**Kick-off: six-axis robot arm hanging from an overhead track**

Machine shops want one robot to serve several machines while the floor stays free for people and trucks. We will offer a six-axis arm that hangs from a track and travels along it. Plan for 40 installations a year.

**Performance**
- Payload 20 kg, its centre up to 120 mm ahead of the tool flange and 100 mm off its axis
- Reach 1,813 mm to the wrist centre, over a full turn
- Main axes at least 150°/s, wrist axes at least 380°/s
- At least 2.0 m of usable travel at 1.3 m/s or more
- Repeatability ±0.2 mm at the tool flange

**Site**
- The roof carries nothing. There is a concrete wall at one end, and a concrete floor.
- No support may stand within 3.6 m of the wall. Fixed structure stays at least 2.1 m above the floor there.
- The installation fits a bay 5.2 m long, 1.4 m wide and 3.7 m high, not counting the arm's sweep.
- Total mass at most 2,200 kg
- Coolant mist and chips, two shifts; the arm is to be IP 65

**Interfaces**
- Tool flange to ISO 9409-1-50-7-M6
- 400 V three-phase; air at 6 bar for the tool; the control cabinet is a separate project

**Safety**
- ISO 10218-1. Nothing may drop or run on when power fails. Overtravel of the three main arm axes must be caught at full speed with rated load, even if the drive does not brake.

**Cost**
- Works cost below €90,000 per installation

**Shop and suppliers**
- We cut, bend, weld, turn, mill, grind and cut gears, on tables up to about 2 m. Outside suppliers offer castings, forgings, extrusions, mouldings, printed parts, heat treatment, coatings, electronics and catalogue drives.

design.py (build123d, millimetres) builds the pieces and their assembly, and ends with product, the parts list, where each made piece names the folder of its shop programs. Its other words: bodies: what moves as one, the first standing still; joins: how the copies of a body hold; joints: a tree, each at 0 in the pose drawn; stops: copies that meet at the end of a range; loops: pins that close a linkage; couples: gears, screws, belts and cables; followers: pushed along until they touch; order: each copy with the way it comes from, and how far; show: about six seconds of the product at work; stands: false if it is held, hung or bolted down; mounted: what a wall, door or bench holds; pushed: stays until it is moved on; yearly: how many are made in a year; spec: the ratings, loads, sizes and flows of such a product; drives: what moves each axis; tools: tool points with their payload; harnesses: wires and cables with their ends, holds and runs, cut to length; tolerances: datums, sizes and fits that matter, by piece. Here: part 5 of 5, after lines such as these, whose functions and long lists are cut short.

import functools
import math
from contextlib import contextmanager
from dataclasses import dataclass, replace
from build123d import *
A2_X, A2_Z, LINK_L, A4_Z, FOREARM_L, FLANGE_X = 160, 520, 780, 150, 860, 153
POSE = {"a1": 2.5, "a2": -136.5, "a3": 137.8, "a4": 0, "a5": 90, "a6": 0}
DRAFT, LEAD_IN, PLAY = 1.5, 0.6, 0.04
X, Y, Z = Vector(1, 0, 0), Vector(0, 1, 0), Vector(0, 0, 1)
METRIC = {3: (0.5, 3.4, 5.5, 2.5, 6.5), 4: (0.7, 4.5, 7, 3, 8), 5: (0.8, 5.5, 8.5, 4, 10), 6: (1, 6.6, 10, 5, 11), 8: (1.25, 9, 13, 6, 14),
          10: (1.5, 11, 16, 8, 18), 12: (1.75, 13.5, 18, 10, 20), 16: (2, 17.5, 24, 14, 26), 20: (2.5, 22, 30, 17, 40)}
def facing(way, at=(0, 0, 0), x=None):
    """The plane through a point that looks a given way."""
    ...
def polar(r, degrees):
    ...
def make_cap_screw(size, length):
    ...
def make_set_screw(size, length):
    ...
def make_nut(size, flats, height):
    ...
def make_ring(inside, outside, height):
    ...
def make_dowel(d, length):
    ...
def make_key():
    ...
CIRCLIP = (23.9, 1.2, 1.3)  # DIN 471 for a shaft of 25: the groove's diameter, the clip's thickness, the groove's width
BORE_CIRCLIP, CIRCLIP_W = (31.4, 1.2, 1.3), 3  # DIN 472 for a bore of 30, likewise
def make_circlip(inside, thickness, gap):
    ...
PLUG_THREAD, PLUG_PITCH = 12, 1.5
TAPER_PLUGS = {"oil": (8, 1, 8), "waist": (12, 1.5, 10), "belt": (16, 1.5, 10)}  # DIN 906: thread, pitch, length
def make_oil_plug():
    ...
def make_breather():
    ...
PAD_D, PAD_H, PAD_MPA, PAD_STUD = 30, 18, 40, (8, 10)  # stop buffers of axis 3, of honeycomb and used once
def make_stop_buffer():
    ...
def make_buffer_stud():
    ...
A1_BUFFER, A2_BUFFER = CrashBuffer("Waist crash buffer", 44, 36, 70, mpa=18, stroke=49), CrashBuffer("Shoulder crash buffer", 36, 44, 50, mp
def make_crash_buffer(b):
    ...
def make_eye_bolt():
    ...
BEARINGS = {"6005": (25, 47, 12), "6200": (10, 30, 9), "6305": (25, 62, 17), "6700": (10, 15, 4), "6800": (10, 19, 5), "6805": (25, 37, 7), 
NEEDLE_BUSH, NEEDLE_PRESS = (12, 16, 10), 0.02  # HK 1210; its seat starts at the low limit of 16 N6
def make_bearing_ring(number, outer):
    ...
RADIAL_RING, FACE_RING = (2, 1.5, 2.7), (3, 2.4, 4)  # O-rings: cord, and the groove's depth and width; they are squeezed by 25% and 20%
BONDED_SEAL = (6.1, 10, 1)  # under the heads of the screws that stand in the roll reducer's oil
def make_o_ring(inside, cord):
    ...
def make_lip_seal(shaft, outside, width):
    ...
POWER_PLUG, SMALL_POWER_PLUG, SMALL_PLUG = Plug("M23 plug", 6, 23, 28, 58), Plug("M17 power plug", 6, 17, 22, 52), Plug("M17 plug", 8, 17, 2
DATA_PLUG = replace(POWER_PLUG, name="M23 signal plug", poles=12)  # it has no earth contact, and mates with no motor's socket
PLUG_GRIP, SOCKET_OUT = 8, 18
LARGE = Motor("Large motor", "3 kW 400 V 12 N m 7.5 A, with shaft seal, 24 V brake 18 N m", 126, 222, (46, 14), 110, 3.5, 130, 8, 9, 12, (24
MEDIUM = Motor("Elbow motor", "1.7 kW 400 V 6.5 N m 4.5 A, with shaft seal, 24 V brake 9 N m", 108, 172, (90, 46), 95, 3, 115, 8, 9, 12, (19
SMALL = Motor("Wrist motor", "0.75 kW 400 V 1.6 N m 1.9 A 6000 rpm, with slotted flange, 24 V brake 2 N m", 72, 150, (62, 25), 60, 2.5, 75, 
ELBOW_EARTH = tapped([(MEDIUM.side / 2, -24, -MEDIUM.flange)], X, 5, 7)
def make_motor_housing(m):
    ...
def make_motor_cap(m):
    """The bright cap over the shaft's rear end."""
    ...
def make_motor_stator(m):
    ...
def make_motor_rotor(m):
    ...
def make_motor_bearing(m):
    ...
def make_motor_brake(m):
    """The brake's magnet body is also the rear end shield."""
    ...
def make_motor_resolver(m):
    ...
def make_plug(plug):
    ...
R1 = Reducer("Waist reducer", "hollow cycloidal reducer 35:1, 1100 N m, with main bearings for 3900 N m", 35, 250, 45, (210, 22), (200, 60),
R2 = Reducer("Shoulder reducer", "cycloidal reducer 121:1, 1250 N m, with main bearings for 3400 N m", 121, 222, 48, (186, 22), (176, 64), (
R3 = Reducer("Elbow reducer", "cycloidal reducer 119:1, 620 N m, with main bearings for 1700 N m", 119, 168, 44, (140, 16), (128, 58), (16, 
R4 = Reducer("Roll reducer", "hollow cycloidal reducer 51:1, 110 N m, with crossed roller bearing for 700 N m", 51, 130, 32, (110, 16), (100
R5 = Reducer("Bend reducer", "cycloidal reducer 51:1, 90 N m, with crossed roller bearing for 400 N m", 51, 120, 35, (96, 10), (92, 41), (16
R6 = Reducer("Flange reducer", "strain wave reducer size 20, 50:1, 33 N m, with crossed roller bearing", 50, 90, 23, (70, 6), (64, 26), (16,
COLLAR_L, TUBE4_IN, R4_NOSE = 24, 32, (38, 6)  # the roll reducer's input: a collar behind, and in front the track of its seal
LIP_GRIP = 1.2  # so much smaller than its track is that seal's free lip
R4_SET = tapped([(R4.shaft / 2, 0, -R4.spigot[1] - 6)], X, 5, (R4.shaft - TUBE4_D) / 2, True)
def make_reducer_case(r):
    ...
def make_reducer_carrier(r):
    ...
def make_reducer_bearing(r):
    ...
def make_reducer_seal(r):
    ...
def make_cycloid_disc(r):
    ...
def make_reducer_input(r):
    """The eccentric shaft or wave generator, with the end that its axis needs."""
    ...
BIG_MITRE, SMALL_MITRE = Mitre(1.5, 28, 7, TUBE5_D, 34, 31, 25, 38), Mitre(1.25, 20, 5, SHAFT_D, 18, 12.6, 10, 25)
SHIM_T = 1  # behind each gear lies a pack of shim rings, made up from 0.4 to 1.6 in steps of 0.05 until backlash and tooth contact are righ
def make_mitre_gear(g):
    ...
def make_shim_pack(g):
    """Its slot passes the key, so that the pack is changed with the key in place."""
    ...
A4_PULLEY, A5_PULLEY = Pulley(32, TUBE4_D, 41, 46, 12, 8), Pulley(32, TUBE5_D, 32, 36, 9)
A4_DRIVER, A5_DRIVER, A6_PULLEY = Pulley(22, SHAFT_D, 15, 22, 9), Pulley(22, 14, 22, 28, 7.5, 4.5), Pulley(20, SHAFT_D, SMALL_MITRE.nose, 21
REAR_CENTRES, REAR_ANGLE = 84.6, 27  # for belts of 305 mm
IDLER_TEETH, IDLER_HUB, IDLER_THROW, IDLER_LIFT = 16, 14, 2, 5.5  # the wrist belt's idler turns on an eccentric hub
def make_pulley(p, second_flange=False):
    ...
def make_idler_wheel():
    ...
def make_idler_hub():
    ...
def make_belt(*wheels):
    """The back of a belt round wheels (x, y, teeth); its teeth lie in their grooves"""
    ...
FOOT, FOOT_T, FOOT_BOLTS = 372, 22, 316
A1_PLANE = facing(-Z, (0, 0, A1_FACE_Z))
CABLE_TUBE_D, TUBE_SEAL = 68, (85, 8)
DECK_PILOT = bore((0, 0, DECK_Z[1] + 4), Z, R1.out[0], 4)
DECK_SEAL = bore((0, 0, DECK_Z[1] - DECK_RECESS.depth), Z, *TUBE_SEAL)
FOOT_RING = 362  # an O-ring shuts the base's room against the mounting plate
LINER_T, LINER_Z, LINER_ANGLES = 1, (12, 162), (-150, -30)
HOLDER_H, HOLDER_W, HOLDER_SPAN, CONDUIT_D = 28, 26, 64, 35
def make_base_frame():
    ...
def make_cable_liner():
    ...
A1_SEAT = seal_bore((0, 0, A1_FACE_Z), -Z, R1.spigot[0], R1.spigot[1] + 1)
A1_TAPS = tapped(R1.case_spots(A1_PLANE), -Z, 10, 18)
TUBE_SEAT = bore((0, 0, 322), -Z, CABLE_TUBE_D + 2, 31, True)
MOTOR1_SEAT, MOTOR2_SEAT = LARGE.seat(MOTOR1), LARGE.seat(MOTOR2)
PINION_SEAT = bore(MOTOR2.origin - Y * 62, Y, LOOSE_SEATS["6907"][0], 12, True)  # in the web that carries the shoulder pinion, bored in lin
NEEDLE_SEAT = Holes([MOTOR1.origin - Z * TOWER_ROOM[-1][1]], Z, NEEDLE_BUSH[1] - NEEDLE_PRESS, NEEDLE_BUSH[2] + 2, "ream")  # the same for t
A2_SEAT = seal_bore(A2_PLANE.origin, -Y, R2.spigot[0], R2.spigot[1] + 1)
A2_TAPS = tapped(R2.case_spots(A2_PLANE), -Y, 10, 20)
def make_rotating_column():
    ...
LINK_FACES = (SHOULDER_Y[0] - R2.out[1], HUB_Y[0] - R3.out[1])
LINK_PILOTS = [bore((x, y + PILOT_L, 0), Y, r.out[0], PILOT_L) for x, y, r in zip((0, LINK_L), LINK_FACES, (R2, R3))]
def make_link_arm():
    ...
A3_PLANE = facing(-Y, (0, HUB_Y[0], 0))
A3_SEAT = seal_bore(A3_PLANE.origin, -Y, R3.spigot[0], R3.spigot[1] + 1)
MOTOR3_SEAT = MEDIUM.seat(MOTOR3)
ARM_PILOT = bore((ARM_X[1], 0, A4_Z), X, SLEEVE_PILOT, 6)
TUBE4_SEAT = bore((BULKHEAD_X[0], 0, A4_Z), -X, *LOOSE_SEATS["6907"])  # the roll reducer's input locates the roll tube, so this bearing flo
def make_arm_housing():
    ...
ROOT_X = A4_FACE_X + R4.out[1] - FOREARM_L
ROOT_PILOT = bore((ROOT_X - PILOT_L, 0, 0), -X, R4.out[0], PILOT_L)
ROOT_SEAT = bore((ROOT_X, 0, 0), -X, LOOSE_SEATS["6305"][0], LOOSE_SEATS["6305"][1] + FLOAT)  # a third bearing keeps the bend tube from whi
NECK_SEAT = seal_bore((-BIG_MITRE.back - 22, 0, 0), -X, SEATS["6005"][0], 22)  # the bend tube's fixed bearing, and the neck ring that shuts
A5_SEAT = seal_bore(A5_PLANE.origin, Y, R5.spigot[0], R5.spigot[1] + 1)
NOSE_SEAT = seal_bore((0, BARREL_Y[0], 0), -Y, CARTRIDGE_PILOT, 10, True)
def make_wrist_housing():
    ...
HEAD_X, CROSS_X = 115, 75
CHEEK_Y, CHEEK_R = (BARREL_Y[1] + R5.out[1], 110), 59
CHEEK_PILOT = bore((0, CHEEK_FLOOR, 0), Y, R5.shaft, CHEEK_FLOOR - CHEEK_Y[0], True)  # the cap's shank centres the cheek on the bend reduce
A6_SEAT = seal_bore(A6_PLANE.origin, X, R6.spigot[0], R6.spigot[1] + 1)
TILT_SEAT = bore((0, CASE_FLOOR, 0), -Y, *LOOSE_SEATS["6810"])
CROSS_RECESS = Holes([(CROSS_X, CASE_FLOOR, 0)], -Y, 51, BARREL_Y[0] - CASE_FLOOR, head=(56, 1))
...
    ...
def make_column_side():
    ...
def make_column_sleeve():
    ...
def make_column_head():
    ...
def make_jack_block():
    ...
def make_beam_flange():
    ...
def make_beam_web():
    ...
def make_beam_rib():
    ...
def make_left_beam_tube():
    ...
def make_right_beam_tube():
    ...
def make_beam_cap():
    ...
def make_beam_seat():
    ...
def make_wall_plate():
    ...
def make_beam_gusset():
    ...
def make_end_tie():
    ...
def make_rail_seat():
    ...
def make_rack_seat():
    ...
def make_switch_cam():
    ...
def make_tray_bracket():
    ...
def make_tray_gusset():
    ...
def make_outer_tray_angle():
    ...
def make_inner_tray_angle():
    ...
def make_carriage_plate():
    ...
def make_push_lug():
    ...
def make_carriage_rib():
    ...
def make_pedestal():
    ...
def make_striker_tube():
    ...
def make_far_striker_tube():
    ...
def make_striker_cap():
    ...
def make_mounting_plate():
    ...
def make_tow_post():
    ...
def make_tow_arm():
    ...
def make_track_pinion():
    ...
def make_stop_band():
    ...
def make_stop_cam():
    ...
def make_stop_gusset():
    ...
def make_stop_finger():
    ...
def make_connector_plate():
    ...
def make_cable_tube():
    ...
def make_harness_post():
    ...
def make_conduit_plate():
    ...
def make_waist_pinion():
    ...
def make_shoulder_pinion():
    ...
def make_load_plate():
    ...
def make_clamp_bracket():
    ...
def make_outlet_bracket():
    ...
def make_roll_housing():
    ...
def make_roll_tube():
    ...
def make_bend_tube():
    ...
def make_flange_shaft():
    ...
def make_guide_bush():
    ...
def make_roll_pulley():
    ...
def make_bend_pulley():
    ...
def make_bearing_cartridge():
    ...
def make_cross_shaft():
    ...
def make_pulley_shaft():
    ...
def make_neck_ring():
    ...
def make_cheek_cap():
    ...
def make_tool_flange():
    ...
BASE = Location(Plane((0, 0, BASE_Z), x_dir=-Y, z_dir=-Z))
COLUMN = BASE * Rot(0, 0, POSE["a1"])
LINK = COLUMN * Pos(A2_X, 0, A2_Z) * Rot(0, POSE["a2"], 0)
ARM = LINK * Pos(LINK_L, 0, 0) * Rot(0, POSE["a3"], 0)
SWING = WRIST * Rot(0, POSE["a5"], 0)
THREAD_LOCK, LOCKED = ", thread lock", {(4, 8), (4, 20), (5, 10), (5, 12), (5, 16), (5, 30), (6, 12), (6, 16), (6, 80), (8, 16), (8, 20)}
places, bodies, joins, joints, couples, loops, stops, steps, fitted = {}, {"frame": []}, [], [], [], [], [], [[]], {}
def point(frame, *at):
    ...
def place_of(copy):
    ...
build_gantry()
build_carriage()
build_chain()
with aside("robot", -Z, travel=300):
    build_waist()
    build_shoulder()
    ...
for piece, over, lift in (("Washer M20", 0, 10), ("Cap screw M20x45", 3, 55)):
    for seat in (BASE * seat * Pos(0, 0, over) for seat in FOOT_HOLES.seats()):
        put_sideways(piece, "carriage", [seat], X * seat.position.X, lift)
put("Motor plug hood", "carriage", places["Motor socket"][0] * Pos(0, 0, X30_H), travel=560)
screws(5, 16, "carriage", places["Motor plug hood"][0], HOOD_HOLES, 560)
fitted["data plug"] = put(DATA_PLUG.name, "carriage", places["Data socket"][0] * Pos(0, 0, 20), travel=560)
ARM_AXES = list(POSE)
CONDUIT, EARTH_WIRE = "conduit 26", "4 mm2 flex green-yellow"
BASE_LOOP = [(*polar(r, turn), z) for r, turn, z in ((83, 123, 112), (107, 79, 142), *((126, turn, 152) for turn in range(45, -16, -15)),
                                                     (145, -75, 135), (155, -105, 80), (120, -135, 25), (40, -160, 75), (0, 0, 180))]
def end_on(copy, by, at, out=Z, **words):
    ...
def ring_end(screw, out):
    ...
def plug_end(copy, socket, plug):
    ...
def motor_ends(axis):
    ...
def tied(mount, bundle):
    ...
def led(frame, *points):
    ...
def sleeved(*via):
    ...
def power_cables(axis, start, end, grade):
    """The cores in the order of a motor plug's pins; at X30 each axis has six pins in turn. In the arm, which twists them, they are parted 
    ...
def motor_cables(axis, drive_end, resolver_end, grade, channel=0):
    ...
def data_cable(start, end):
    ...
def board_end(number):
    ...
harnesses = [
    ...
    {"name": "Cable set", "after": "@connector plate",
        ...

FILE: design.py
     "runs": [["X30", 140, "base"], ["base", 135, "earth in"], ["base", 115, "earth out"], *([f"J{k}", mm, "base"] for k, mm in enumerate((125, 125, 130, 135, 135, 150), 1)),
              ["inlets 1", 135, "base"], ["inlets 2", 145, "base"],
              # The twist of axis 1 is spread over a greased loop that goes once round the base's room: 170 degrees a metre, where its thickest cable bears 340
              {"via": ["base", 1120, *led(BASE, *BASE_LOOP), "seal"], "cover": "braid"}, ["seal", 115, "waist"],
              sleeved("waist", 245, *led(COLUMN, (-70, 150, 440)), "a1 power"), ["waist", 245, *led(COLUMN, (-50, 145, 445)), "a1 resolver"], sleeved("waist", 235, "a2 power"), ["waist", 215, "a2 resolver"],
              *(["waist", 105, f"column earth {k}"] for k in (1, 2, 3)),
              {"via": ["seal", 220, *led(COLUMN, (4, -28, 388), (22, -80, 384), (44, -128, 372)), "column"], "cover": "ties"},
              # The shoulder's two loops keep their slack when the link arm points forward
              {"via": ["column", 690, *led(COLUMN, (-90, -240, 390), (-50, -290, 490)), "shoulder"], "cover": CONDUIT},
              {"via": ["shoulder", 417, "elbow"], "cover": CONDUIT},
              {"via": ["elbow", 1090, *led(LINK, (800, -240, 30), (850, -300, -110), (680, -230, -200)), "arm"], "cover": CONDUIT},
              {"via": ["arm", 112, "fork", 120, "front", 216, "rear"], "cover": "ties"}, sleeved("fork", 170, "a3 power"), ["fork", 190, "a3 resolver"],
              sleeved("rear", 250, "a4 power"), ["rear", 230, "a4 resolver"], sleeved("rear", 165, *led(ARM, (-170, 105, 60)), "a5 power"), ["rear", 175, *led(ARM, (-165, 95, 60)), "a5 resolver"],
              sleeved("rear", 270, *led(ARM, (-155, 95, 55), (-200, 35, 55)), "a6 power"), ["rear", 280, *led(ARM, (-150, 90, 55), (-195, 15, 58)), "a6 resolver"],
              ["fork", 185, *led(ARM, (130, 48, 62), (80, 48, 52)), "arm earth"], sleeved("fork", 190, "motor earth"),
              ["seal", 320, *led(COLUMN, (-4, -35, 385), (10, -80, 380), (72, -150, 355), (70, -215, 358)), "air column"],
              {"via": ["air column", 650, *led(COLUMN, (-110, -310, 400), (10, -340, 510)), "air shoulder"], "cover": CONDUIT},
              {"via": ["air shoulder", 417, "air elbow"], "cover": CONDUIT},
              {"via": ["air elbow", 960, *led(LINK, (740, -240, -60), (780, -320, -190), (630, -230, -255)), "air arm"], "cover": CONDUIT},
              ["air arm", 440, *led(ARM, (240, 20, 62), (150, 66, 76), (70, 95, 70), (66, 140, 78)), "outlets 1"], ["air arm", 380, *led(ARM, (240, 26, 62), (150, 74, 68), (80, 88, 58)), "outlets 2"]],
     "wires": [["PE", *ends, EARTH_WIRE] for ends in (("X30.PE", "earth in.1"), ("earth out.1", "column earth 1.1"), ("column earth 2.1", "arm earth.1"), ("column earth 3.1", "motor earth.1"))],
     "cables": [cable for k, axis in enumerate(ARM_AXES) for cable in motor_cables(axis, "X30", f"J{k + 1}", "robot", k + 1)]
               + [{"kind": "PU hose 6x4 blue", "d": 6, "from": f"inlets {k}", "to": f"outlets {k}"} for k in (1, 2)]},
    {"name": "Data lead", "after": "@connector plate",
     "ends": {"X31": end_on("Data socket-1", "lead", -14 * Z, -Z), "J7": board_end(7)}, "runs": [["X31", 150, "J7"]], "cables": [data_cable("X31", "J7")]},
    {"name": "Track cables", "after": "Cap screw M20x45-4",
     "ends": {"cabinet": {"by": "open", "at": CHAIN_PIVOTS[0] - Y * 160, "out": Y},
              "X30": end_on("Motor plug hood-1", "heavy-duty 40", HOOD_GLAND, -X, drawn="Motor plug hood-1", amps=16) | {"on": "Motor socket-1"},
              "X31": plug_end(fitted["data plug"], "Data socket-1", DATA_PLUG), **motor_ends("track"), "carriage earth": ring_end(fitted["carriage earth"], -X),
              **{f"limit {k}": end_on(f"Limit switch-{k}", "lead", 14 * Z) for k in (1, 2)},
              **{f"air {k}": end_on(union, "fitting", UNION_L * Z) for k, union in enumerate(fitted["inlets"], 1)}},
     "holds": {"fixed": tied(fitted["chain ties"][0], 32), "moving": tied(fitted["chain ties"][1], 32),
               **{name: tied(mount, d) for name, mount, d in zip(("deck", "eye", "side"), fitted["deck ties"], (30, 29, 9))}, "drop": {"at": [-180, 325, 2760], "along": Z}},
     "runs": [["cabinet", 130, "fixed"], {"via": ["fixed", 3222, "moving"], "chain": True},
              ["moving", 600, [-480, -320, 2950], [-300, -350, 2990], "track power"], ["moving", 610, [-480, -320, 2960], [-300, -340, 3000], "track resolver"],
              {"via": ["moving", 690, [-560, -240, 2936], [-450, -300, 2936], [-340, -219, 2936], "deck", 163, "eye", 290, [-185, 219, 2903], "drop"], "cover": "ties"},
              {"via": ["drop", 330, "X30"], "cover": "braid"}, ["drop", 452, [-120, 340, 2590], [10, 362, 2470], "X31"],
              ["drop", 440, [-100, 345, 2600], [-20, 345, 2565], "air 1"], ["drop", 460, [-95, 350, 2605], [0, 345, 2570], "air 2"],
              ["deck", 550, "side"], ["side", 275, "limit 1"], ["side", 275, "limit 2"], ["deck", 110, "carriage earth"]],
     "wires": [["PE", "cabinet.PE", "X30.PE", EARTH_WIRE], ["PE", "cabinet.PE2", "carriage earth.1", EARTH_WIRE]],
     "cables": [*(cable for axis in ARM_AXES for cable in power_cables(axis, "cabinet", "X30", "chain")),
                data_cable("cabinet", "X31"), *motor_cables("track", "cabinet", "cabinet", "chain"),
                *({"kind": "3x0.25 chain cable", "from": "cabinet", "to": f"limit {k}",
                   "cores": [["+24V", "1", "1", "brown", 0.02], ["GND", "2", "3", "blue", 0.02], [f"LIMIT{k}", "3", "4", "black", 0.01]]} for k in (1, 2)),
                *({"kind": "PU hose 6x4 black", "d": 6, "from": "cabinet", "to": f"air {k}"} for k in (1, 2))]},
    # Its slack lets the connector plate be drawn out
    {"name": "Base earth", "after": fitted["base earth"],
     "ends": {"post": ring_end(fitted["earths"][0], -X), "frame": ring_end(fitted["base earth"], Y)},
     "runs": [["post", 290, *led(BASE, (-150, 55, 150), (-105, 40, 172), (-105, -10, 172)), "frame"]], "wires": [["PE", "post.1", "frame.1", EARTH_WIRE]]},
    {"name": "Oil line", "after": "Hose elbow-2",
     "ends": {name: end_on(f"Hose elbow-{k}", "fitting", (18, 0, 12), X) for k, name in enumerate(("pinion", "pump"), 1)},
     "runs": [["pump", 170, "pinion"]], "cables": [{"kind": "PU hose 4x2.5 clear", "d": 4, "from": "pump", "to": "pinion"}]},
]
for terminal, core in enumerate((core for cable in harnesses[2]["cables"] for core in cable.get("cores", ())), 1):
    core[1] = str(terminal)

# ---------------------------------------------------------------- Parts list

STEEL, SHAFT_STEEL, GEAR_STEEL, IRON = "mild steel S235", "alloy steel 42CrMo4", "case-hardening steel 16MnCr5", "ductile iron"
ALUMINIUM, CAST_ALUMINIUM = "aluminium 6061-T6", "aluminium A356"
ORANGE, CREAM, BLACK, BLACKENED, ZINC = "#f04e1c paint", "#e4dcc8 paint", "#101114 paint", "blackened steel", "zinc steel"
MADE = {
    (STEEL, CREAM): ["Column foot", "Column face", "Column side", "Column sleeve", "Column head", "Beam flange", "Beam web", "Beam rib", "Left beam tube",
        "Right beam tube", "Beam cap", "Beam seat", "Wall plate", "Beam gusset", "End tie", "Rail seat", "Rack seat", "Switch cam", "Tray bracket", "Tray gusset",
        "Outer tray angle", "Inner tray angle", "Carriage plate", "Carriage rib", "Pedestal", "Striker tube", "Far striker tube", "Striker cap", "Mounting plate",
        "Tow post", "Tow arm", "Push lug", "Lubricator bracket"],
    (STEEL, BLACKENED): ["Jack block"],
    ("structural steel S355", BLACKENED): ["Stop band", "Stop cam", "Stop gusset"],
    ("steel C45", "steel"): ["Rack"],
    (GEAR_STEEL, "steel"): ["Track pinion", "Waist pinion", "Shoulder pinion"],
    (IRON, BLACK): ["Base frame"],
    (SHAFT_STEEL, BLACKENED): ["Stop finger"],
    (STEEL, ZINC): ["Connector plate", "Harness post", "Conduit plate", "Clamp bracket"],
    ("FR4", "green plastic"): ["Resolver board"],
    (STEEL, "steel"): ["Cable tube"],
    (IRON, ORANGE): ["Rotating column", "Link arm"],
    (CAST_ALUMINIUM, ORANGE): ["Arm housing", "Wrist housing", "Swing frame", "Belt cover"],
    (ALUMINIUM, ORANGE): ["Motor plate", "Motor lantern", "Roll lantern", "Roll housing", "Cheek cap"],
    (ALUMINIUM, "aluminium"): ["Load plate", "Roll pulley", "Bend pulley", "Neck ring"],
    (STEEL, BLACK): ["Outlet bracket"],
    (SHAFT_STEEL, "steel"): ["Roll tube", "Bend tube", "Flange shaft", "Bearing cartridge", "Cross shaft", "Pulley shaft"],
    ("stainless steel 303", "stainless steel"): ["Guide bush", "Tool flange"],
}
pieces = {name: {"folder": name.lower().replace(" ", "_"), "material": material, "finish": finish} for (material, finish), names in MADE.items() for name in names}


def bought(name, what, finish="steel", material="steel", grams=None, threads=()):
    pieces[name] = {"bought": what, "finish": finish, "material": material} | ({"grams": round(grams)} if grams else {}) | ({"threads": list(threads)} if threads else {})


def stud(d, pitch, z0, z1, at=Vector()):
    return {"male": True, "d": d, "pitch": pitch, "from": at + Z * z0, "to": at + Z * z1}


for name in places:
    for kind, standard in (("Cap screw", "ISO4762"), ("Set screw", "ISO4026"), ("Washer", "ISO7089"), ("Nut", "ISO4032"), ("Dowel", "ISO2338")):
        if name.startswith(kind):
            pieces[name] = {"bought": name.replace(kind, standard).removesuffix(THREAD_LOCK)}
    if name.startswith("O-ring"):
        bought(name, f"{name}, drawn stretched" if name.endswith(f"x{RADIAL_RING[0]}") else name.replace("O-ring", "ORING"), "black rubber", "rubber FKM")
for name in ("Cap screw M10x65", "Cap screw M6x60", "Cap screw M5x45", "Cap screw M6x20", "Cap screw M4x30"):
    pieces[name]["finish"] = ORANGE  # sprayed over with the arm
for name in ("Cap screw M5x6", "Cap screw M8x25", "Cap screw M8x30", "Cap screw M16x80", "Washer M16", "Nut M16",
             "Cap screw M6x16" + THREAD_LOCK, "Cap screw M8x16" + THREAD_LOCK, "Cap screw M5x30" + THREAD_LOCK):
    pieces[name]["finish"] = ZINC
for number, size in BEARINGS.items():
    for side in ("inner", "outer"):
        bought(f"Bearing {number} {side} ring", f"BEARING {number}" if number in ("6005", "6200", "6800", "6805", "6900") else f"sealed ball bearing {number}-2RS, {size[0]} x {size[1]} x {size[2]}")
for m in (LARGE, MEDIUM, SMALL):
    threads = [stud(plug.thread, 1, 0, -PLUG_GRIP, mouth) for plug, mouth in m.sockets()] + ELBOW_EARTH.threads() * (m is MEDIUM)
    for kind, finish, material, share in (("housing", "#202226 paint", "aluminium", 0.25), ("stator", "copper", "steel", 0.35), ("rotor", "steel", "steel", 0.26),
                                          ("bearing", "steel", "steel", 0.01), ("brake", ZINC, "steel", 0.1), ("resolver", "steel", "steel", 0.02), ("cap", "nickel", "brass", 0)):
        if f"{m.name} {kind}" in places:
            bought(f"{m.name} {kind}", f"AC servo motor {m.rating} and resolver", finish, material, share * m.grams * (share > 0.2), threads if kind == "housing" else ())
for r in (R1, R2, R3, R4, R5, R6):
    for kind, finish, material, share in (("case", "steel" if r in (R1, R4) else ORANGE, "steel", 0.3 if r.throw else 0.4), ("carrier", ORANGE if r in (R2, R3, R5) else "steel", "steel", 0.44), ("input", "steel", "steel", 0.09),
                                          ("main bearing", "chrome", "steel", 0.025), ("lip seal", "black rubber", "rubber FKM", 0.003), ("input seal", "black rubber", "rubber FKM", 0.001),
                                          ("cycloid disc", BLACKENED, "steel", 0.058)):
        if f"{r.name} {kind}" in places:
            bought(f"{r.name} {kind}", r.rating, finish, material, share * r.grams, {"input": R4_SET.threads()}.get(kind, ()) if r is R4 else {"carrier": r.out_screws().threads()}.get(kind, ()))
GEARBOX = f"planetary gearbox size 115, {GEARBOX_RATIO}:1, 220 N m, with slotted flange"
bought("Track gearbox case", GEARBOX, "aluminium", grams=6500, threads=GEARBOX_TAPS.threads())
bought("Track gearbox output", GEARBOX, grams=1900, threads=END_TAP.threads())
bought("Track gearbox input", GEARBOX, grams=600)
GUIDE = f"profile rail guide size 35, {RAIL_L} long, with two ball blocks"
bought("Profile rail", GUIDE, grams=6.3 * RAIL_L)  # 6.3 kg a metre, without its blocks
bought("Guide block", GUIDE, BLACKENED, grams=1450, threads=[t for h in (BLOCK_TAPS, *WIPER_TAPS) for t in h.threads()])
bought("Guide end seal", GUIDE, "#d8303c plastic", "rubber NBR")

for name in ("Left rail bed", "Right rail bed", "Rack bed"):
    bought(name, f"pourable epoxy chocking resin, mineral-filled, 130 MPa, for the {name.lower()}", "grey plastic", "resin")
CRANE_BUFFER = "polyurethane crane buffer 80 x 120, bonded to a steel plate"
bought("Buffer", CRANE_BUFFER, "black rubber", "TPU", 450)
bought("Buffer plate", CRANE_BUFFER, "#4f9cc8 paint")
STOP_BUFFER = f"crash buffer {PAD_D} x {PAD_H} of pre-crushed corrugated aluminium honeycomb, {PAD_MPA} MPa, in a thin skin, bonded to a steel disc with an M8 stud"
bought("Stop buffer", STOP_BUFFER, ORANGE, "aluminium", 9)
bought("Stop buffer stud", STOP_BUFFER, ORANGE, threads=[stud(PAD_STUD[0], METRIC[PAD_STUD[0]][0], 0, -PAD_STUD[1])])
for b, finish in ((A1_BUFFER, BLACK), (A2_BUFFER, ORANGE)):
    bought(b.name, f"crash buffer {b.w} x {b.h} x {b.block} of pre-crushed aluminium honeycomb, {b.mpa} MPa, {round(b.joules, -1):g} J in {b.stroke} mm, in a thin skin, on a steel angle", finish, "aluminium", 50 + 0.6 * b.block)
bought("End washer", "large washer DIN 440 R, 13.5 x 44 x 4", ZINC)
bought("Bonded seal M6", "self-centring bonded sealing washer for M6 cap screws, 6.7 x 10 x 1, steel with an FKM lip", ZINC)
bought("Screen clamp", f"split EMC screen clamp for a bundle of {TRUNK_D} mm", "aluminium", "aluminium")
bought("Cable guide", f"split glide holder for dress packs, smooth bore {CONDUIT_D} mm", "black plastic", "PA6", 45)
bought("Cable liner", f"polyamide wear strip {LINER_Z[1] - LINER_Z[0]} x {LINER_T} from the roll, bedded in polyurethane adhesive", "white plastic", "PA6")
bought("Cable seal", "split multi-cable sealing insert for a 62 mm bore, IP 65", "black rubber", "rubber NBR")  # its holes, one for each cable, are drawn as one
for size, (hole, _, _) in LOCK_WASHERS.items():
    bought(f"Lock washer M{size}", f"serrated earthing lock washer DIN 6798 A {hole}", ZINC)
for name in ("Energy chain link", "Energy chain end link"):
    bought(name, "energy chain 40 x 158 inside, pitch 62.5, radius 120", "black plastic", "PA6-GF30", 130, CHAIN_TIE.threads() if "end" in name else ())
FELT = "lubricating pinion module 3, 18 teeth, on its axle"
bought("Felt pinion", FELT, "white plastic", "PA6", 40)
bought("Felt pinion axle", FELT, "brass", "brass", 42, [stud(12, 1, LUBE_T, -8), *AXLE_TAP.threads()])
bought("Hose elbow", "push-in elbow M6 for 4 mm hose", "brass", "brass", threads=[stud(6, 1, 0, -5)])
bought("Lubricator", "single-point lubricator 125 ml, gas driven", "white plastic", "PA6", 260, [stud(12, 1, 0, -DECK_T), *PUMP_TAP.threads()])
bought("Limit switch", f"inductive limit switch M12, range {SWITCH_RANGE} mm, 24 V, PNP, normally closed, with lead", "nickel", "brass", 45, [stud(12, 1, 0, 2 - DECK_T - SWITCH_DROP)])
for name, g in (("Large mitre gear", BIG_MITRE), ("Small mitre gear", SMALL_MITRE)):
    bought(name, f"hardened and ground mitre gear, module {g.module}, {g.teeth} teeth, bore {g.bore} with keyway", threads=g.set_screw().threads())
    bought(name.replace("mitre gear", "shim pack"), f"pack of slotted precision shim rings {g.bore} x {g.nose}, 0.05 to 0.5 thick, {SHIM_T} mm nominal", material="spring steel")
for name, p in (("Roll motor pulley", A4_DRIVER), ("Bend motor pulley", A5_DRIVER), ("Wrist pulley", A6_PULLEY)):
    bought(name, f"flanged pulley HTD 5M, {p.teeth} teeth, bore {p.bore} with keyway, hub {p.hub_l} long", "aluminium", "aluminium", threads=p.set_screw().threads())
bought("Motor belt", "toothed belt HTD 305-5M-9", "black rubber", "rubber", 12)
bought("Wrist belt", "toothed belt HTD 255-5M-9", "black rubber", "rubber", 10)
bought("Coupling", "bellows coupling 26 x 41, keyed bores 10 and 14, 6 N m", "aluminium", "aluminium", 45, [t for h in COUPLING_SETS for t in h.threads()])
bought("Cable tube seal", "radial shaft seal 68 x 85 x 8", "black rubber", "rubber FKM", 25)
for name, size in SEALS.items():
    bought(name, "radial shaft seal {} x {} x {}".format(*size), "black rubber", "rubber FKM")
IDLER = f"idler pulley HTD 5M, {IDLER_TEETH} teeth, with needle bearing, on an eccentric hub"
bought("Belt idler hub", IDLER)
bought("Belt idler wheel", IDLER, "aluminium", "aluminium")
bought("Needle bush", "drawn cup needle bearing HK 1210, 12 x 16 x 10")
bought("Key 3x3x10", "parallel key DIN 6885 A 3 x 3 x 10")
for name, standard in (("Circlip 25", "DIN 471 25 x 1.2"), ("Circlip 30", "DIN 472 30 x 1.2")):
    bought(name, f"circlip {standard}", BLACKENED, "spring steel")
    pieces[name]["flexible"] = True
for d, pitch, length in TAPER_PLUGS.values():
    bought(f"Taper plug M{d}", f"taper plug DIN 906 M{d}x{pitch}, with thread sealant", ZINC if d == TAPER_PLUGS["waist"][0] else ORANGE, threads=[stud(d, pitch, 0, -length)])
bought("Breather valve", "gear breather valve, taper thread M12x1.5, opens at 0.2 bar, IP 66, with thread sealant", "nickel", "brass",
       threads=[stud(*TAPER_PLUGS["waist"][:2], 0, -TAPER_PLUGS["waist"][2])])
bought("Oil plug", "screw plug DIN 908 M12x1.5 with sealing ring", ORANGE, threads=[stud(PLUG_THREAD, PLUG_PITCH, 0, -10)])
bought("Eye bolt", "eye bolt DIN 580 M10", ZINC, threads=[stud(10, 1.5, 0, -17)])
bought("Conduit holder", "holder for corrugated conduit, 35 mm", "black plastic", "PA6-GF30", 55)
bought("Conduit end holder", "end holder with collar for corrugated conduit, 35 mm", "black plastic", "PA6-GF30", 60)
bought("Hose clip", "worm-drive hose clip DIN 3017, 32-50 x 9", "stainless steel", "stainless steel 304")
for plug, rating in ((POWER_PLUG, "630 V"), (SMALL_POWER_PLUG, "630 V, power coding, leading earth"), (SMALL_PLUG, "60 V, signal coding"), (DATA_PLUG, "60 V, signal coding")):
    bought(plug.name, f"M{plug.thread} round plug, {plug.poles} poles, {rating}", "nickel", "zinc", 4 * plug.d, [stud(plug.thread, 1, 1 - PLUG_GRIP, 0) | {"male": False}])
bought("Motor socket", "heavy-duty connector, size 16 B bulkhead housing", "grey paint", "aluminium", threads=HOOD_TAPS.threads() + INSERT_TAPS.threads())
bought("Contact insert", "heavy-duty crimp insert, 40 poles and earth, 500 V 16 A", "grey plastic", "PC")
bought("Motor plug hood", "heavy-duty connector, size 16 B hood with side entry and socket insert, 500 V 16 A", "grey paint", "aluminium", 380)
bought("Data socket", f"M23 panel socket, {DATA_PLUG.poles} poles, signal coding, with leads", "nickel", "zinc", 60, [stud(20, 1, 0, -7), stud(23, 1, 20, 20 - PLUG_GRIP)])
bought("Tie mount", "screw-on cable tie mount for M5", "black plastic", "PA6")
pieces["Standoff"] = {"bought": f"STANDOFF M3x{STANDOFF_L}"}
bought("Bulkhead union", "push-in bulkhead union M14x1 for 6 mm hose", "nickel", "brass", 30, [stud(BULKHEAD_D, 1, 0, -8)])

if __name__ == "__main__":
    def copies(name, piece):
        return [Part(piece.wrapped.Moved(place.wrapped)) for place in places[name]]

    assembly = Compound(children=[
        *copies("Column foot", make_column_foot()),  # Column foot
        *copies("Column face", make_column_face()),  # Column face
        *copies("Column side", make_column_side()),  # Column side
        *copies("Column sleeve", make_column_sleeve()),  # Column sleeve
        *copies("Column head", make_column_head()),  # Column head
        *copies("Jack block", make_jack_block()),  # Jack block
        *copies("Beam flange", make_beam_flange()),  # Beam flange
        *copies("Beam web", make_beam_web()),  # Beam web
        *copies("Beam rib", make_beam_rib()),  # Beam rib
        *copies("Left beam tube", make_left_beam_tube()),  # Left beam tube
        *copies("Right beam tube", make_right_beam_tube()),  # Right beam tube
        *copies("Beam cap", make_beam_cap()),  # Beam cap
        *copies("Beam seat", make_beam_seat()),  # Beam seat
        *copies("Wall plate", make_wall_plate()),  # Wall plate
        *copies("Beam gusset", make_beam_gusset()),  # Beam gusset
        *copies("End tie", make_end_tie()),  # End tie
        *copies("Rail seat", make_rail_seat()),  # Rail seat
        *copies("Rack seat", make_rack_seat()),  # Rack seat
        *copies("Switch cam", make_switch_cam()),  # Switch cam
        *copies("Rack", make_rack()),  # Rack
        *copies("Tray bracket", make_tray_bracket()),  # Tray bracket
        *copies("Tray gusset", make_tray_gusset()),  # Tray gusset
        *copies("Outer tray angle", make_outer_tray_angle()),  # Outer tray angle
        *copies("Inner tray angle", make_inner_tray_angle()),  # Inner tray angle
        *copies("Carriage plate", make_carriage_plate()),  # Carriage plate
        *copies("Carriage rib", make_carriage_rib()),  # Carriage rib
        *copies("Pedestal", make_pedestal()),  # Pedestal
        *copies("Striker tube", make_striker_tube()),  # Striker tube
        *copies("Far striker tube", make_far_striker_tube()),  # Far striker tube
        *copies("Striker cap", make_striker_cap()),  # Striker cap
        *copies("Mounting plate", make_mounting_plate()),  # Mounting plate
        *copies("Tow post", make_tow_post()),  # Tow post
        *copies("Tow arm", make_tow_arm()),  # Tow arm
        *copies("Push lug", make_push_lug()),  # Push lug
        *copies("Lubricator bracket", make_lubricator_bracket()),  # Lubricator bracket
        *copies("Track pinion", make_track_pinion()),  # Track pinion
        *copies("Base frame", make_base_frame()),  # Base frame
        *copies("Stop band", make_stop_band()),  # Stop band
        *copies("Stop cam", make_stop_cam()),  # Stop cam
        *copies("Stop gusset", make_stop_gusset()),  # Stop gusset
        *copies("Stop finger", make_stop_finger()),  # Stop finger
        *copies("Connector plate", make_connector_plate()),  # Connector plate
        *copies("Resolver board", make_resolver_board()),  # Resolver board
        *copies("Cable tube", make_cable_tube()),  # Cable tube
        *copies("Harness post", make_harness_post()),  # Harness post
        *copies("Rotating column", make_rotating_column()),  # Rotating column
        *copies("Conduit plate", make_conduit_plate()),  # Conduit plate
        *copies("Waist pinion", make_waist_pinion()),  # Waist pinion
        *copies("Shoulder pinion", make_shoulder_pinion()),  # Shoulder pinion
        *copies("Link arm", make_link_arm()),  # Link arm
        *copies("Arm housing", make_arm_housing()),  # Arm housing
        *copies("Motor plate", make_motor_plate()),  # Motor plate
        *copies("Motor lantern", make_motor_lantern()),  # Motor lantern
        *copies("Roll lantern", make_roll_lantern()),  # Roll lantern
        *copies("Pulley shaft", make_pulley_shaft()),  # Pulley shaft
        *copies("Load plate", make_load_plate()),  # Load plate
        *copies("Clamp bracket", make_clamp_bracket()),  # Clamp bracket
        *copies("Outlet bracket", make_outlet_bracket()),  # Outlet bracket
        *copies("Roll housing", make_roll_housing()),  # Roll housing
        *copies("Roll tube", make_roll_tube()),  # Roll tube
        *copies("Bend tube", make_bend_tube()),  # Bend tube
        *copies("Flange shaft", make_flange_shaft()),  # Flange shaft
        *copies("Guide bush", make_guide_bush()),  # Guide bush
        *copies("Roll pulley", make_roll_pulley()),  # Roll pulley
        *copies("Bend pulley", make_bend_pulley()),  # Bend pulley
        *copies("Wrist housing", make_wrist_housing()),  # Wrist housing
        *copies("Swing frame", make_swing_frame()),  # Swing frame
        *copies("Belt cover", make_belt_cover()),  # Belt cover
        *copies("Bearing cartridge", make_bearing_cartridge()),  # Bearing cartridge
        *copies("Cross shaft", make_cross_shaft()),  # Cross shaft
        *copies("Neck ring", make_neck_ring()),  # Neck ring
        *copies("Cheek cap", make_cheek_cap()),  # Cheek cap
        *copies("Tool flange", make_tool_flange()),  # Tool flange
        *copies("Large motor housing", make_motor_housing(LARGE)),  # Large motor housing
        *copies("Large motor stator", make_motor_stator(LARGE)),  # Large motor stator
        *copies("Large motor rotor", make_motor_rotor(LARGE)),  # Large motor rotor
        *copies("Large motor bearing", make_motor_bearing(LARGE)),  # Large motor bearing
        *copies("Large motor brake", make_motor_brake(LARGE)),  # Large motor brake
        *copies("Large motor resolver", make_motor_resolver(LARGE)),  # Large motor resolver
        *copies("Large motor cap", make_motor_cap(LARGE)),  # Large motor cap
        *copies("Elbow motor housing", make_motor_housing(MEDIUM)),  # Elbow motor housing
        *copies("Elbow motor stator", make_motor_stator(MEDIUM)),  # Elbow motor stator
        *copies("Elbow motor rotor", make_motor_rotor(MEDIUM)),  # Elbow motor rotor
        *copies("Elbow motor bearing", make_motor_bearing(MEDIUM)),  # Elbow motor bearing
        *copies("Elbow motor brake", make_motor_brake(MEDIUM)),  # Elbow motor brake
        *copies("Elbow motor resolver", make_motor_resolver(MEDIUM)),  # Elbow motor resolver
        *copies("Wrist motor housing", make_motor_housing(SMALL)),  # Wrist motor housing
        *copies("Wrist motor stator", make_motor_stator(SMALL)),  # Wrist motor stator
        *copies("Wrist motor rotor", make_motor_rotor(SMALL)),  # Wrist motor rotor
        *copies("Wrist motor bearing", make_motor_bearing(SMALL)),  # Wrist motor bearing
        *copies("Wrist motor brake", make_motor_brake(SMALL)),  # Wrist motor brake
        *copies("Wrist motor resolver", make_motor_resolver(SMALL)),  # Wrist motor resolver
        *copies("Waist reducer case", make_reducer_case(R1)),  # Waist reducer case
        *copies("Waist reducer carrier", make_reducer_carrier(R1)),  # Waist reducer carrier
        *copies("Waist reducer input", make_reducer_input(R1)),  # Waist reducer input
        *copies("Waist reducer main bearing", make_reducer_bearing(R1)),  # Waist reducer main bearing
        *copies("Waist reducer lip seal", make_reducer_seal(R1)),  # Waist reducer lip seal
        *copies("Waist reducer cycloid disc", make_cycloid_disc(R1)),  # Waist reducer cycloid disc
        *copies("Shoulder reducer case", make_reducer_case(R2)),  # Shoulder reducer case
        *copies("Shoulder reducer carrier", make_reducer_carrier(R2)),  # Shoulder reducer carrier
        *copies("Shoulder reducer input", make_reducer_input(R2)),  # Shoulder reducer input
        *copies("Shoulder reducer main bearing", make_reducer_bearing(R2)),  # Shoulder reducer main bearing
        *copies("Shoulder reducer lip seal", make_reducer_seal(R2)),  # Shoulder reducer lip seal
        *copies("Shoulder reducer cycloid disc", make_cycloid_disc(R2)),  # Shoulder reducer cycloid disc
        *copies("Elbow reducer case", make_reducer_case(R3)),  # Elbow reducer case
        *copies("Elbow reducer carrier", make_reducer_carrier(R3)),  # Elbow reducer carrier
        *copies("Elbow reducer input", make_reducer_input(R3)),  # Elbow reducer input
        *copies("Elbow reducer main bearing", make_reducer_bearing(R3)),  # Elbow reducer main bearing
        *copies("Elbow reducer lip seal", make_reducer_seal(R3)),  # Elbow reducer lip seal
        *copies("Elbow reducer cycloid disc", make_cycloid_disc(R3)),  # Elbow reducer cycloid disc
        *copies("Roll reducer case", make_reducer_case(R4)),  # Roll reducer case
        *copies("Roll reducer carrier", make_reducer_carrier(R4)),  # Roll reducer carrier
        *copies("Roll reducer input", make_reducer_input(R4)),  # Roll reducer input
        *copies("Roll reducer main bearing", make_reducer_bearing(R4)),  # Roll reducer main bearing
        *copies("Roll reducer lip seal", make_reducer_seal(R4)),  # Roll reducer lip seal
        *copies("Roll reducer input seal", make_lip_seal(R4_NOSE[0] - LIP_GRIP, R4.shaft + 0.1, R4_NOSE[1] - 1)),  # Roll reducer input seal
        *copies("Bend reducer case", make_reducer_case(R5)),  # Bend reducer case
        *copies("Bend reducer carrier", make_reducer_carrier(R5)),  # Bend reducer carrier
        *copies("Bend reducer input", make_reducer_input(R5)),  # Bend reducer input
        *copies("Bend reducer main bearing", make_reducer_bearing(R5)),  # Bend reducer main bearing
        *copies("Bend reducer lip seal", make_reducer_seal(R5)),  # Bend reducer lip seal
        *copies("Flange reducer case", make_reducer_case(R6)),  # Flange reducer case
        *copies("Flange reducer carrier", make_reducer_carrier(R6)),  # Flange reducer carrier
        *copies("Flange reducer input", make_reducer_input(R6)),  # Flange reducer input
        *copies("Flange reducer main bearing", make_reducer_bearing(R6)),  # Flange reducer main bearing
        *copies("Flange reducer lip seal", make_reducer_seal(R6)),  # Flange reducer lip seal
        *copies("Bearing 6005 inner ring", make_bearing_ring("6005", False)),  # Bearing 6005 inner ring
        *copies("Bearing 6005 outer ring", make_bearing_ring("6005", True)),  # Bearing 6005 outer ring
        *copies("Bearing 6200 inner ring", make_bearing_ring("6200", False)),  # Bearing 6200 inner ring
        *copies("Bearing 6200 outer ring", make_bearing_ring("6200", True)),  # Bearing 6200 outer ring
        *copies("Bearing 6305 inner ring", make_bearing_ring("6305", False)),  # Bearing 6305 inner ring
        *copies("Bearing 6305 outer ring", make_bearing_ring("6305", True)),  # Bearing 6305 outer ring
        *copies("Bearing 6700 inner ring", make_bearing_ring("6700", False)),  # Bearing 6700 inner ring
        *copies("Bearing 6700 outer ring", make_bearing_ring("6700", True)),  # Bearing 6700 outer ring
        *copies("Bearing 6800 inner ring", make_bearing_ring("6800", False)),  # Bearing 6800 inner ring
        *copies("Bearing 6800 outer ring", make_bearing_ring("6800", True)),  # Bearing 6800 outer ring
        *copies("Bearing 6805 inner ring", make_bearing_ring("6805", False)),  # Bearing 6805 inner ring
        *copies("Bearing 6805 outer ring", make_bearing_ring("6805", True)),  # Bearing 6805 outer ring
        *copies("Bearing 6810 inner ring", make_bearing_ring("6810", False)),  # Bearing 6810 inner ring
        *copies("Bearing 6810 outer ring", make_bearing_ring("6810", True)),  # Bearing 6810 outer ring
        *copies("Bearing 6900 inner ring", make_bearing_ring("6900", False)),  # Bearing 6900 inner ring
        *copies("Bearing 6900 outer ring", make_bearing_ring("6900", True)),  # Bearing 6900 outer ring
        *copies("Bearing 6907 inner ring", make_bearing_ring("6907", False)),  # Bearing 6907 inner ring
        *copies("Bearing 6907 outer ring", make_bearing_ring("6907", True)),  # Bearing 6907 outer ring
        *copies("Track gearbox case", make_gearbox_case()),  # Track gearbox case
        *copies("Track gearbox output", make_gearbox_output()),  # Track gearbox output
        *copies("Track gearbox input", make_gearbox_input()),  # Track gearbox input
        *copies("Profile rail", make_rail()),  # Profile rail
        *copies("Left rail bed", make_bed(SEAT_W, RAIL_L, RAIL_TAPS, RAIL_SHOULDER)),  # Left rail bed
        *copies("Right rail bed", make_bed(SEAT_W, RAIL_L, RAIL_TAPS)),  # Right rail bed
        *copies("Rack bed", make_bed(RACK_SEAT_W, RACK_SEAT_L, RACK_TAPS, RACK_SHOULDER)),  # Rack bed
        *copies("Guide block", make_guide_block()),  # Guide block
        *copies("Guide end seal", make_guide_block(WIPER_T, 1)),  # Guide end seal
        *copies("Buffer", make_buffer()),  # Buffer
        *copies("Buffer plate", make_buffer_plate()),  # Buffer plate
        *copies("Stop buffer", make_stop_buffer()),  # Stop buffer
        *copies("Stop buffer stud", make_buffer_stud()),  # Stop buffer stud
        *copies("Waist crash buffer", make_crash_buffer(A1_BUFFER)),  # Waist crash buffer
        *copies("Shoulder crash buffer", make_crash_buffer(A2_BUFFER)),  # Shoulder crash buffer
        *copies("End washer", make_ring(*END_WASHER)),  # End washer
        *copies("Bonded seal M6", make_ring(*BONDED_SEAL)),  # Bonded seal M6
        *copies("Lock washer M5", make_ring(*LOCK_WASHERS[5])),  # Lock washer M5
        *copies("Lock washer M8", make_ring(*LOCK_WASHERS[8])),  # Lock washer M8
        *copies("Hose elbow", make_hose_elbow()),  # Hose elbow
        *copies("Tie mount", make_tie_mount()),  # Tie mount
        *copies("Motor plug hood", make_motor_hood()),  # Motor plug hood
        *copies("Contact insert", make_contact_insert()),  # Contact insert
        *copies("Energy chain link", make_chain_link()),  # Energy chain link
        *copies("Energy chain end link", make_chain_link(True)),  # Energy chain end link
        *copies("Felt pinion", make_lube_pinion()),  # Felt pinion
        *copies("Felt pinion axle", make_lube_axle()),  # Felt pinion axle
        *copies("Lubricator", make_lubricator()),  # Lubricator
        *copies("Limit switch", make_limit_switch()),  # Limit switch
        *copies("Large mitre gear", make_mitre_gear(BIG_MITRE)),  # Large mitre gear
        *copies("Small mitre gear", make_mitre_gear(SMALL_MITRE)),  # Small mitre gear
        *copies("Large shim pack", make_shim_pack(BIG_MITRE)),  # Large shim pack
        *copies("Small shim pack", make_shim_pack(SMALL_MITRE)),  # Small shim pack
        *copies("Roll motor pulley", make_pulley(A4_DRIVER, True)),  # Roll motor pulley
        *copies("Bend motor pulley", make_pulley(A5_DRIVER, True)),  # Bend motor pulley
        *copies("Wrist pulley", make_pulley(A6_PULLEY, True)),  # Wrist pulley
        *copies("Motor belt", make_belt((0, 0, A4_PULLEY.teeth), (REAR_CENTRES, 0, A4_DRIVER.teeth))),  # Motor belt
        *copies("Wrist belt", make_belt((0, 0, A6_PULLEY.teeth), (CROSS_X, 0, A6_PULLEY.teeth), (*IDLER_AT, IDLER_TEETH))),  # Wrist belt
        *copies("Coupling", make_coupling()),  # Coupling
        *copies("Cable tube seal", make_lip_seal(CABLE_TUBE_D, *TUBE_SEAL)),  # Cable tube seal
        *copies("Roll seal", make_lip_seal(*SEALS["Roll seal"])),  # Roll seal
        *copies("Bend tube seal", make_lip_seal(*SEALS["Bend tube seal"])),  # Bend tube seal
        *copies("Flange shaft seal", make_lip_seal(*SEALS["Flange shaft seal"])),  # Flange shaft seal
        *copies("Cross shaft seal", make_lip_seal(*SEALS["Cross shaft seal"])),  # Cross shaft seal
        *copies("Belt idler hub", make_idler_hub()),  # Belt idler hub
        *copies("Belt idler wheel", make_idler_wheel()),  # Belt idler wheel
        *copies("Needle bush", make_ring(NEEDLE_BUSH[0] + PLAY, *NEEDLE_BUSH[1:])),  # Needle bush
        *copies("Key 3x3x10", make_key()),  # Key 3x3x10
        *copies("Circlip 25", make_circlip(CIRCLIP[0], CIRCLIP[1], gap=3)),  # Circlip 25
        *copies("Circlip 30", make_circlip(BORE_CIRCLIP[0] - 2 * CIRCLIP_W, BORE_CIRCLIP[1], gap=8)),  # Circlip 30
        *copies("Taper plug M8", make_set_screw(*TAPER_PLUGS["oil"][::2])),  # Taper plug M8
        *copies("Taper plug M12", make_set_screw(*TAPER_PLUGS["waist"][::2])),  # Taper plug M12
        *copies("Taper plug M16", make_set_screw(*TAPER_PLUGS["belt"][::2])),  # Taper plug M16
        *copies("Breather valve", make_breather()),  # Breather valve
        *copies("Oil plug", make_oil_plug()),  # Oil plug
        *copies("Eye bolt", make_eye_bolt()),  # Eye bolt
        *copies("Conduit holder", make_conduit_holder()),  # Conduit holder
        *copies("Conduit end holder", make_conduit_holder(collar=HOSE_CLIP[2])),  # Conduit end holder
        *copies("Hose clip", make_hose_clip()),  # Hose clip
        *copies("Screen clamp", make_conduit_holder(TRUNK_D)),  # Screen clamp
        *copies("Cable guide", make_conduit_holder()),  # Cable guide
        *copies("Cable liner", make_cable_liner()),  # Cable liner
        *copies("Cable seal", make_ring(TRUNK_D, 2 * CABLE_TUBE.inside[1][0], GROMMET_Z[1] - GROMMET_Z[0])),  # Cable seal
        *copies("M23 plug", make_plug(POWER_PLUG)),  # M23 plug
        *copies("M23 signal plug", make_plug(DATA_PLUG)),  # M23 signal plug
        *copies("M17 plug", make_plug(SMALL_PLUG)),  # M17 plug
        *copies("M17 power plug", make_plug(SMALL_POWER_PLUG)),  # M17 power plug
        *copies("Motor socket", make_motor_socket()),  # Motor socket
        *copies("Data socket", make_data_socket()),  # Data socket
        *copies("Bulkhead union", make_bulkhead_union()),  # Bulkhead union
        *copies("Standoff", make_ring(3, 4.2, STANDOFF_L)),  # Standoff
        *copies("Dowel 12x24", make_dowel(12, 24)),  # Dowel 12x24
        *copies("Dowel 5x16", make_dowel(5, 16)),  # Dowel 5x16
        *copies("Washer M10", make_ring(10.5, 20, 2)),  # Washer M10
        *copies("Washer M16", make_ring(17, 30, 3)),  # Washer M16
        *copies("Washer M20", make_ring(21, 37, 3)),  # Washer M20
        *copies("Nut M16", make_nut(16, 24, 14.8)),  # Nut M16
        *copies("Nut M5", make_nut(5, 8, 4.7)),  # Nut M5
        *copies("Cap screw M3x6", make_cap_screw(3, 6)),  # Cap screw M3x6
        *copies("Cap screw M3x10", make_cap_screw(3, 10)),  # Cap screw M3x10
        *copies("Cap screw M4x8, thread lock", make_cap_screw(4, 8)),  # Cap screw M4x8, thread lock
        *copies("Cap screw M4x12", make_cap_screw(4, 12)),  # Cap screw M4x12
        *copies("Cap screw M4x20, thread lock", make_cap_screw(4, 20)),  # Cap screw M4x20, thread lock
        *copies("Cap screw M4x30", make_cap_screw(4, 30)),  # Cap screw M4x30
        *copies("Cap screw M5x6", make_cap_screw(5, 6)),  # Cap screw M5x6
        *copies("Cap screw M5x10, thread lock", make_cap_screw(5, 10)),  # Cap screw M5x10, thread lock
        *copies("Cap screw M5x12, thread lock", make_cap_screw(5, 12)),  # Cap screw M5x12, thread lock
        *copies("Cap screw M5x16, thread lock", make_cap_screw(5, 16)),  # Cap screw M5x16, thread lock
        *copies("Cap screw M5x30, thread lock", make_cap_screw(5, 30)),  # Cap screw M5x30, thread lock
        *copies("Cap screw M5x45", make_cap_screw(5, 45)),  # Cap screw M5x45
        *copies("Cap screw M5x65", make_cap_screw(5, 65)),  # Cap screw M5x65
        *copies("Cap screw M5x80", make_cap_screw(5, 80)),  # Cap screw M5x80
        *copies("Cap screw M6x12, thread lock", make_cap_screw(6, 12)),  # Cap screw M6x12, thread lock
        *copies("Cap screw M6x16, thread lock", make_cap_screw(6, 16)),  # Cap screw M6x16, thread lock
        *copies("Cap screw M6x20", make_cap_screw(6, 20)),  # Cap screw M6x20
        *copies("Cap screw M6x30", make_cap_screw(6, 30)),  # Cap screw M6x30
        *copies("Cap screw M6x60", make_cap_screw(6, 60)),  # Cap screw M6x60
        *copies("Cap screw M6x80, thread lock", make_cap_screw(6, 80)),  # Cap screw M6x80, thread lock

        *copies("Cap screw M8x10", make_cap_screw(8, 10)),  # Cap screw M8x10
        *copies("Cap screw M8x16, thread lock", make_cap_screw(8, 16)),  # Cap screw M8x16, thread lock
        *copies("Cap screw M8x20, thread lock", make_cap_screw(8, 20)),  # Cap screw M8x20, thread lock
        *copies("Cap screw M8x25", make_cap_screw(8, 25)),  # Cap screw M8x25
        *copies("Cap screw M8x30", make_cap_screw(8, 30)),  # Cap screw M8x30
        *copies("Cap screw M8x35", make_cap_screw(8, 35)),  # Cap screw M8x35
        *copies("Cap screw M8x45", make_cap_screw(8, 45)),  # Cap screw M8x45
        *copies("Cap screw M10x35", make_cap_screw(10, 35)),  # Cap screw M10x35
        *copies("Cap screw M10x60", make_cap_screw(10, 60)),  # Cap screw M10x60
        *copies("Cap screw M10x65", make_cap_screw(10, 65)),  # Cap screw M10x65
        *copies("Cap screw M12x25, thread lock", make_cap_screw(12, 25)),  # Cap screw M12x25, thread lock
        *copies("Cap screw M12x40", make_cap_screw(12, 40)),  # Cap screw M12x40
        *copies("Cap screw M16x80", make_cap_screw(16, 80)),  # Cap screw M16x80
        *copies("Cap screw M20x45", make_cap_screw(20, 45)),  # Cap screw M20x45
        *copies("Set screw M3x3, thread lock", make_set_screw(3, 3)),  # Set screw M3x3, thread lock
        *copies("Set screw M4x4, thread lock", make_set_screw(4, 4)),  # Set screw M4x4, thread lock
        *copies("Set screw M4x5, thread lock", make_set_screw(4, 5)),  # Set screw M4x5, thread lock
        *copies("Set screw M4x8, thread lock", make_set_screw(4, 8)),  # Set screw M4x8, thread lock
        *copies("Set screw M5x5, thread lock", make_set_screw(5, 5)),  # Set screw M5x5, thread lock
        *copies("Set screw M6x6, thread lock", make_set_screw(6, 6)),  # Set screw M6x6, thread lock
        *copies("Set screw M8x8, thread lock", make_set_screw(8, 8)),  # Set screw M8x8, thread lock
        *copies("Set screw M10x20, thread lock", make_set_screw(10, 20)),  # Set screw M10x20, thread lock
        *copies("O-ring 14x2", make_o_ring(14, 2)),  # O-ring 14x2
        *copies("O-ring 26x2", make_o_ring(CARTRIDGE.grooves[0][0], 2)),  # O-ring 26x2
        *copies("O-ring 43x2", make_o_ring(NECK_RING.grooves[0][0], 2)),  # O-ring 43x2
        *copies("O-ring 66x2", make_o_ring(R6.groove[0], 2)),  # O-ring 66x2
        *copies("O-ring 89x3", make_o_ring(89, 3)),  # O-ring 89x3
        *copies("O-ring 91x2", make_o_ring(R5.groove[0], 2)),  # O-ring 91x2
        *copies("O-ring 104x3", make_o_ring(104, 3)),  # O-ring 104x3
        *copies("O-ring 105x2", make_o_ring(R4.groove[0], 2)),  # O-ring 105x2
        *copies("O-ring 128x3", make_o_ring(128, 3)),  # O-ring 128x3
        *copies("O-ring 134x2", make_o_ring(R3.groove[0], 2)),  # O-ring 134x2
        *copies("O-ring 179x2", make_o_ring(R2.groove[0], 2)),  # O-ring 179x2
        *copies("O-ring 203x2", make_o_ring(R1.groove[0], 2)),  # O-ring 203x2
        *copies("O-ring 362x3", make_o_ring(FOOT_RING, 3)),  # O-ring 362x3
    ])


def drive(axis, rated, peak, speed, **words):
    return {"joint": axis, "by": [fitted[axis]["stator"], fitted[axis]["rotor"]], "rated": rated, "peak": peak, "speed": speed, "brake": True, **words}


def close_seats(face, *seats, position=0.08, taps=(), floors=()):
    """Datum A is the face on which the piece bears, and B its first seat. floors: seats whose depth sets a mitre gear, to within the reach of its shims."""
    middle = lambda h, p: p - h.way * h.depth / 2
    features = [{"at": middle(h, h.spots[0]), "d": h.d, "size": "H7", "position": position, "ra": 1.6} for h in seats]
    features += [{"at": middle(h, p), "d": h.d, "position": 0.3} for h in taps for p in h.spots]
    features += [{"at": facing(h.way, h.spots[0]).from_local_coords((h.d / 2 - 0.5, 0, -h.depth)), "place": 0.1} for h in floors]
    return {"general": "ISO 2768-mK", "datums": [face, features[0]["at"]], "features": features}


def chain_angles(track):
    """The bend rolls on by half of the carriage's way; between two links the upper run dips to meet the tow arm."""
    turns = [min(max(k + 1 - CHAIN_RUNS[0] - track / 2 / CHAIN_PITCH, 0) * CHAIN_BEND, 180) for k in range(len(CHAIN_TURNS))]
    rise = sum(polar(1, a)[1] - polar(1, b)[1] for a, b in zip(turns, CHAIN_TURNS))
    dip = math.degrees(math.asin(rise / turns.count(180)))
    change = [a + dip * (a == 180) - b for a, b in zip(turns, CHAIN_TURNS)]
    return {f"chain {k}": round(change[k] - change[k - 1], 3) for k in range(CHAIN_AT_REST, len(turns) - 1) if k != CHAIN_RUNS[0] - 1}


def work_cycle(*targets):
    show, last = [], (0, *POSE.values())
    for seconds, *target in targets:
        count = max(round(abs(target[0] - last[0]) / CHAIN_PITCH), 1)
        clock = [seconds * math.acos(1 - 2 * k / count) / math.pi for k in range(count + 1)]
        for k in range(1, count + 1):
            track, *angles = (a + (b - a) * k / count for a, b in zip(last, target))
            move = {"track": track, **{axis: round(angle - POSE[axis], 2) for axis, angle in zip(POSE, angles)}, **chain_angles(track)}
            show.append({"move": move, "seconds": round(clock[k] - clock[k - 1], 3), "steady": count > 1})
        last = target
    return show


product = {
    "name": "Six-axis industrial robot arm, inverted on an overhead track",
    "yearly": 40,  # installations of arm and track, an estimate
    "pieces": pieces,
    "bodies": bodies,
    "joins": joins,
    "joints": joints,
    "couples": couples,
    "loops": loops,
    "followers": [{"joint": "stop band", "between": ["Stop cam-1", "Stop finger-1"], "pushed": True}],
    "stops": [{"joint": "track", "at": TRAVEL[0], "between": ["Striker cap-1", "Buffer-1"]}, {"joint": "track", "at": TRAVEL[1], "between": ["Striker cap-2", "Buffer-2"]}, *stops],
    "drives": [drive("track", 2300, 5500, 1500), drive("a1", 1100, 2700, 175), drive("a2", 1200, 3000, 175), drive("a3", 620, 1500, 190),  # the waist could turn at 200; a safety-rated limit in the cabinet spares its crash buffers
               drive("a4", 90, 220, 430), drive("a5", 85, 200, 430, **{"with": "a4"}), drive("a6", 33, 73, 630, **{"with": "a4"})],  # motor 6 turns with a5 too
    "tools": [{"on": "Tool flange-1", "at": point(SWING, FLANGE_X, 0, 0), "payload_kg": 20}],
    "tolerances": {"Base frame": close_seats((FOOT / 2 - 5, 0, 0), DECK_PILOT, DECK_SEAL),
                   "Rotating column": close_seats(A1_PLANE.origin + X * (R1.d / 2 - 2), A1_SEAT, TUBE_SEAT, MOTOR1_SEAT, NEEDLE_SEAT, A2_SEAT, MOTOR2_SEAT, PINION_SEAT,
                                                  position=0.065, taps=(A1_TAPS, A2_TAPS)),  # each pinion's seat is bored at one setting with its motor's
                   "Link arm": close_seats((0, LINK_FACES[0], 20), *LINK_PILOTS, position=0.15),  # too long for the mill, it is bored on the router; calibration takes up its length
                   "Arm housing": close_seats(A3_PLANE.origin + X * (R3.d / 2 - 2), A3_SEAT, MOTOR3_SEAT, ARM_PILOT, TUBE4_SEAT),
                   "Wrist housing": close_seats((ROOT_X, 0, R4.out[0] / 2 - 4), ROOT_PILOT, ROOT_SEAT, NECK_SEAT, A5_SEAT, NOSE_SEAT, floors=(NECK_SEAT, A5_SEAT)),
                   "Swing frame": close_seats((0, CHEEK_Y[0], 20), TILT_SEAT, CHEEK_PILOT, CROSS_SEAT, A6_SEAT, floors=(CROSS_RECESS, A6_SEAT))},
    "harnesses": harnesses,
    "order": steps[0],
    "show": work_cycle((1.3, 0, -60, -62, 60, 0, -88, 0),
                       (0.5, 0, -60, -64, 26, 0, -52, 0),
                       (0.4, 0, -60, -62, 60, 0, -88, 0),
                       (1.5, 875, 70, -62, 60, 0, -88, 180),
                       (0.7, 875, 70, -55, 25, 90, -60, 90),
                       (1.7, 0, *POSE.values())),
    "stands": False,
    "mounted": ["Column foot-1", "Wall plate-1"],
    # IP 65 is the arm's rating; the track's rails and rack lie open
    "spec": {"grams": 1900000, "volts": 400, "ip": 65, "mates": [["Tool flange-1", "PCD 50"]],
             "flows": [{"of": "air", "bar": 6, "bore": 3, **{end: point(place_of(union), Z * (UNION_L - 2)) for end, union in zip(("in", "out"), unions)}}
                       for unions in zip(fitted["inlets"], fitted["outlets"])]},
}
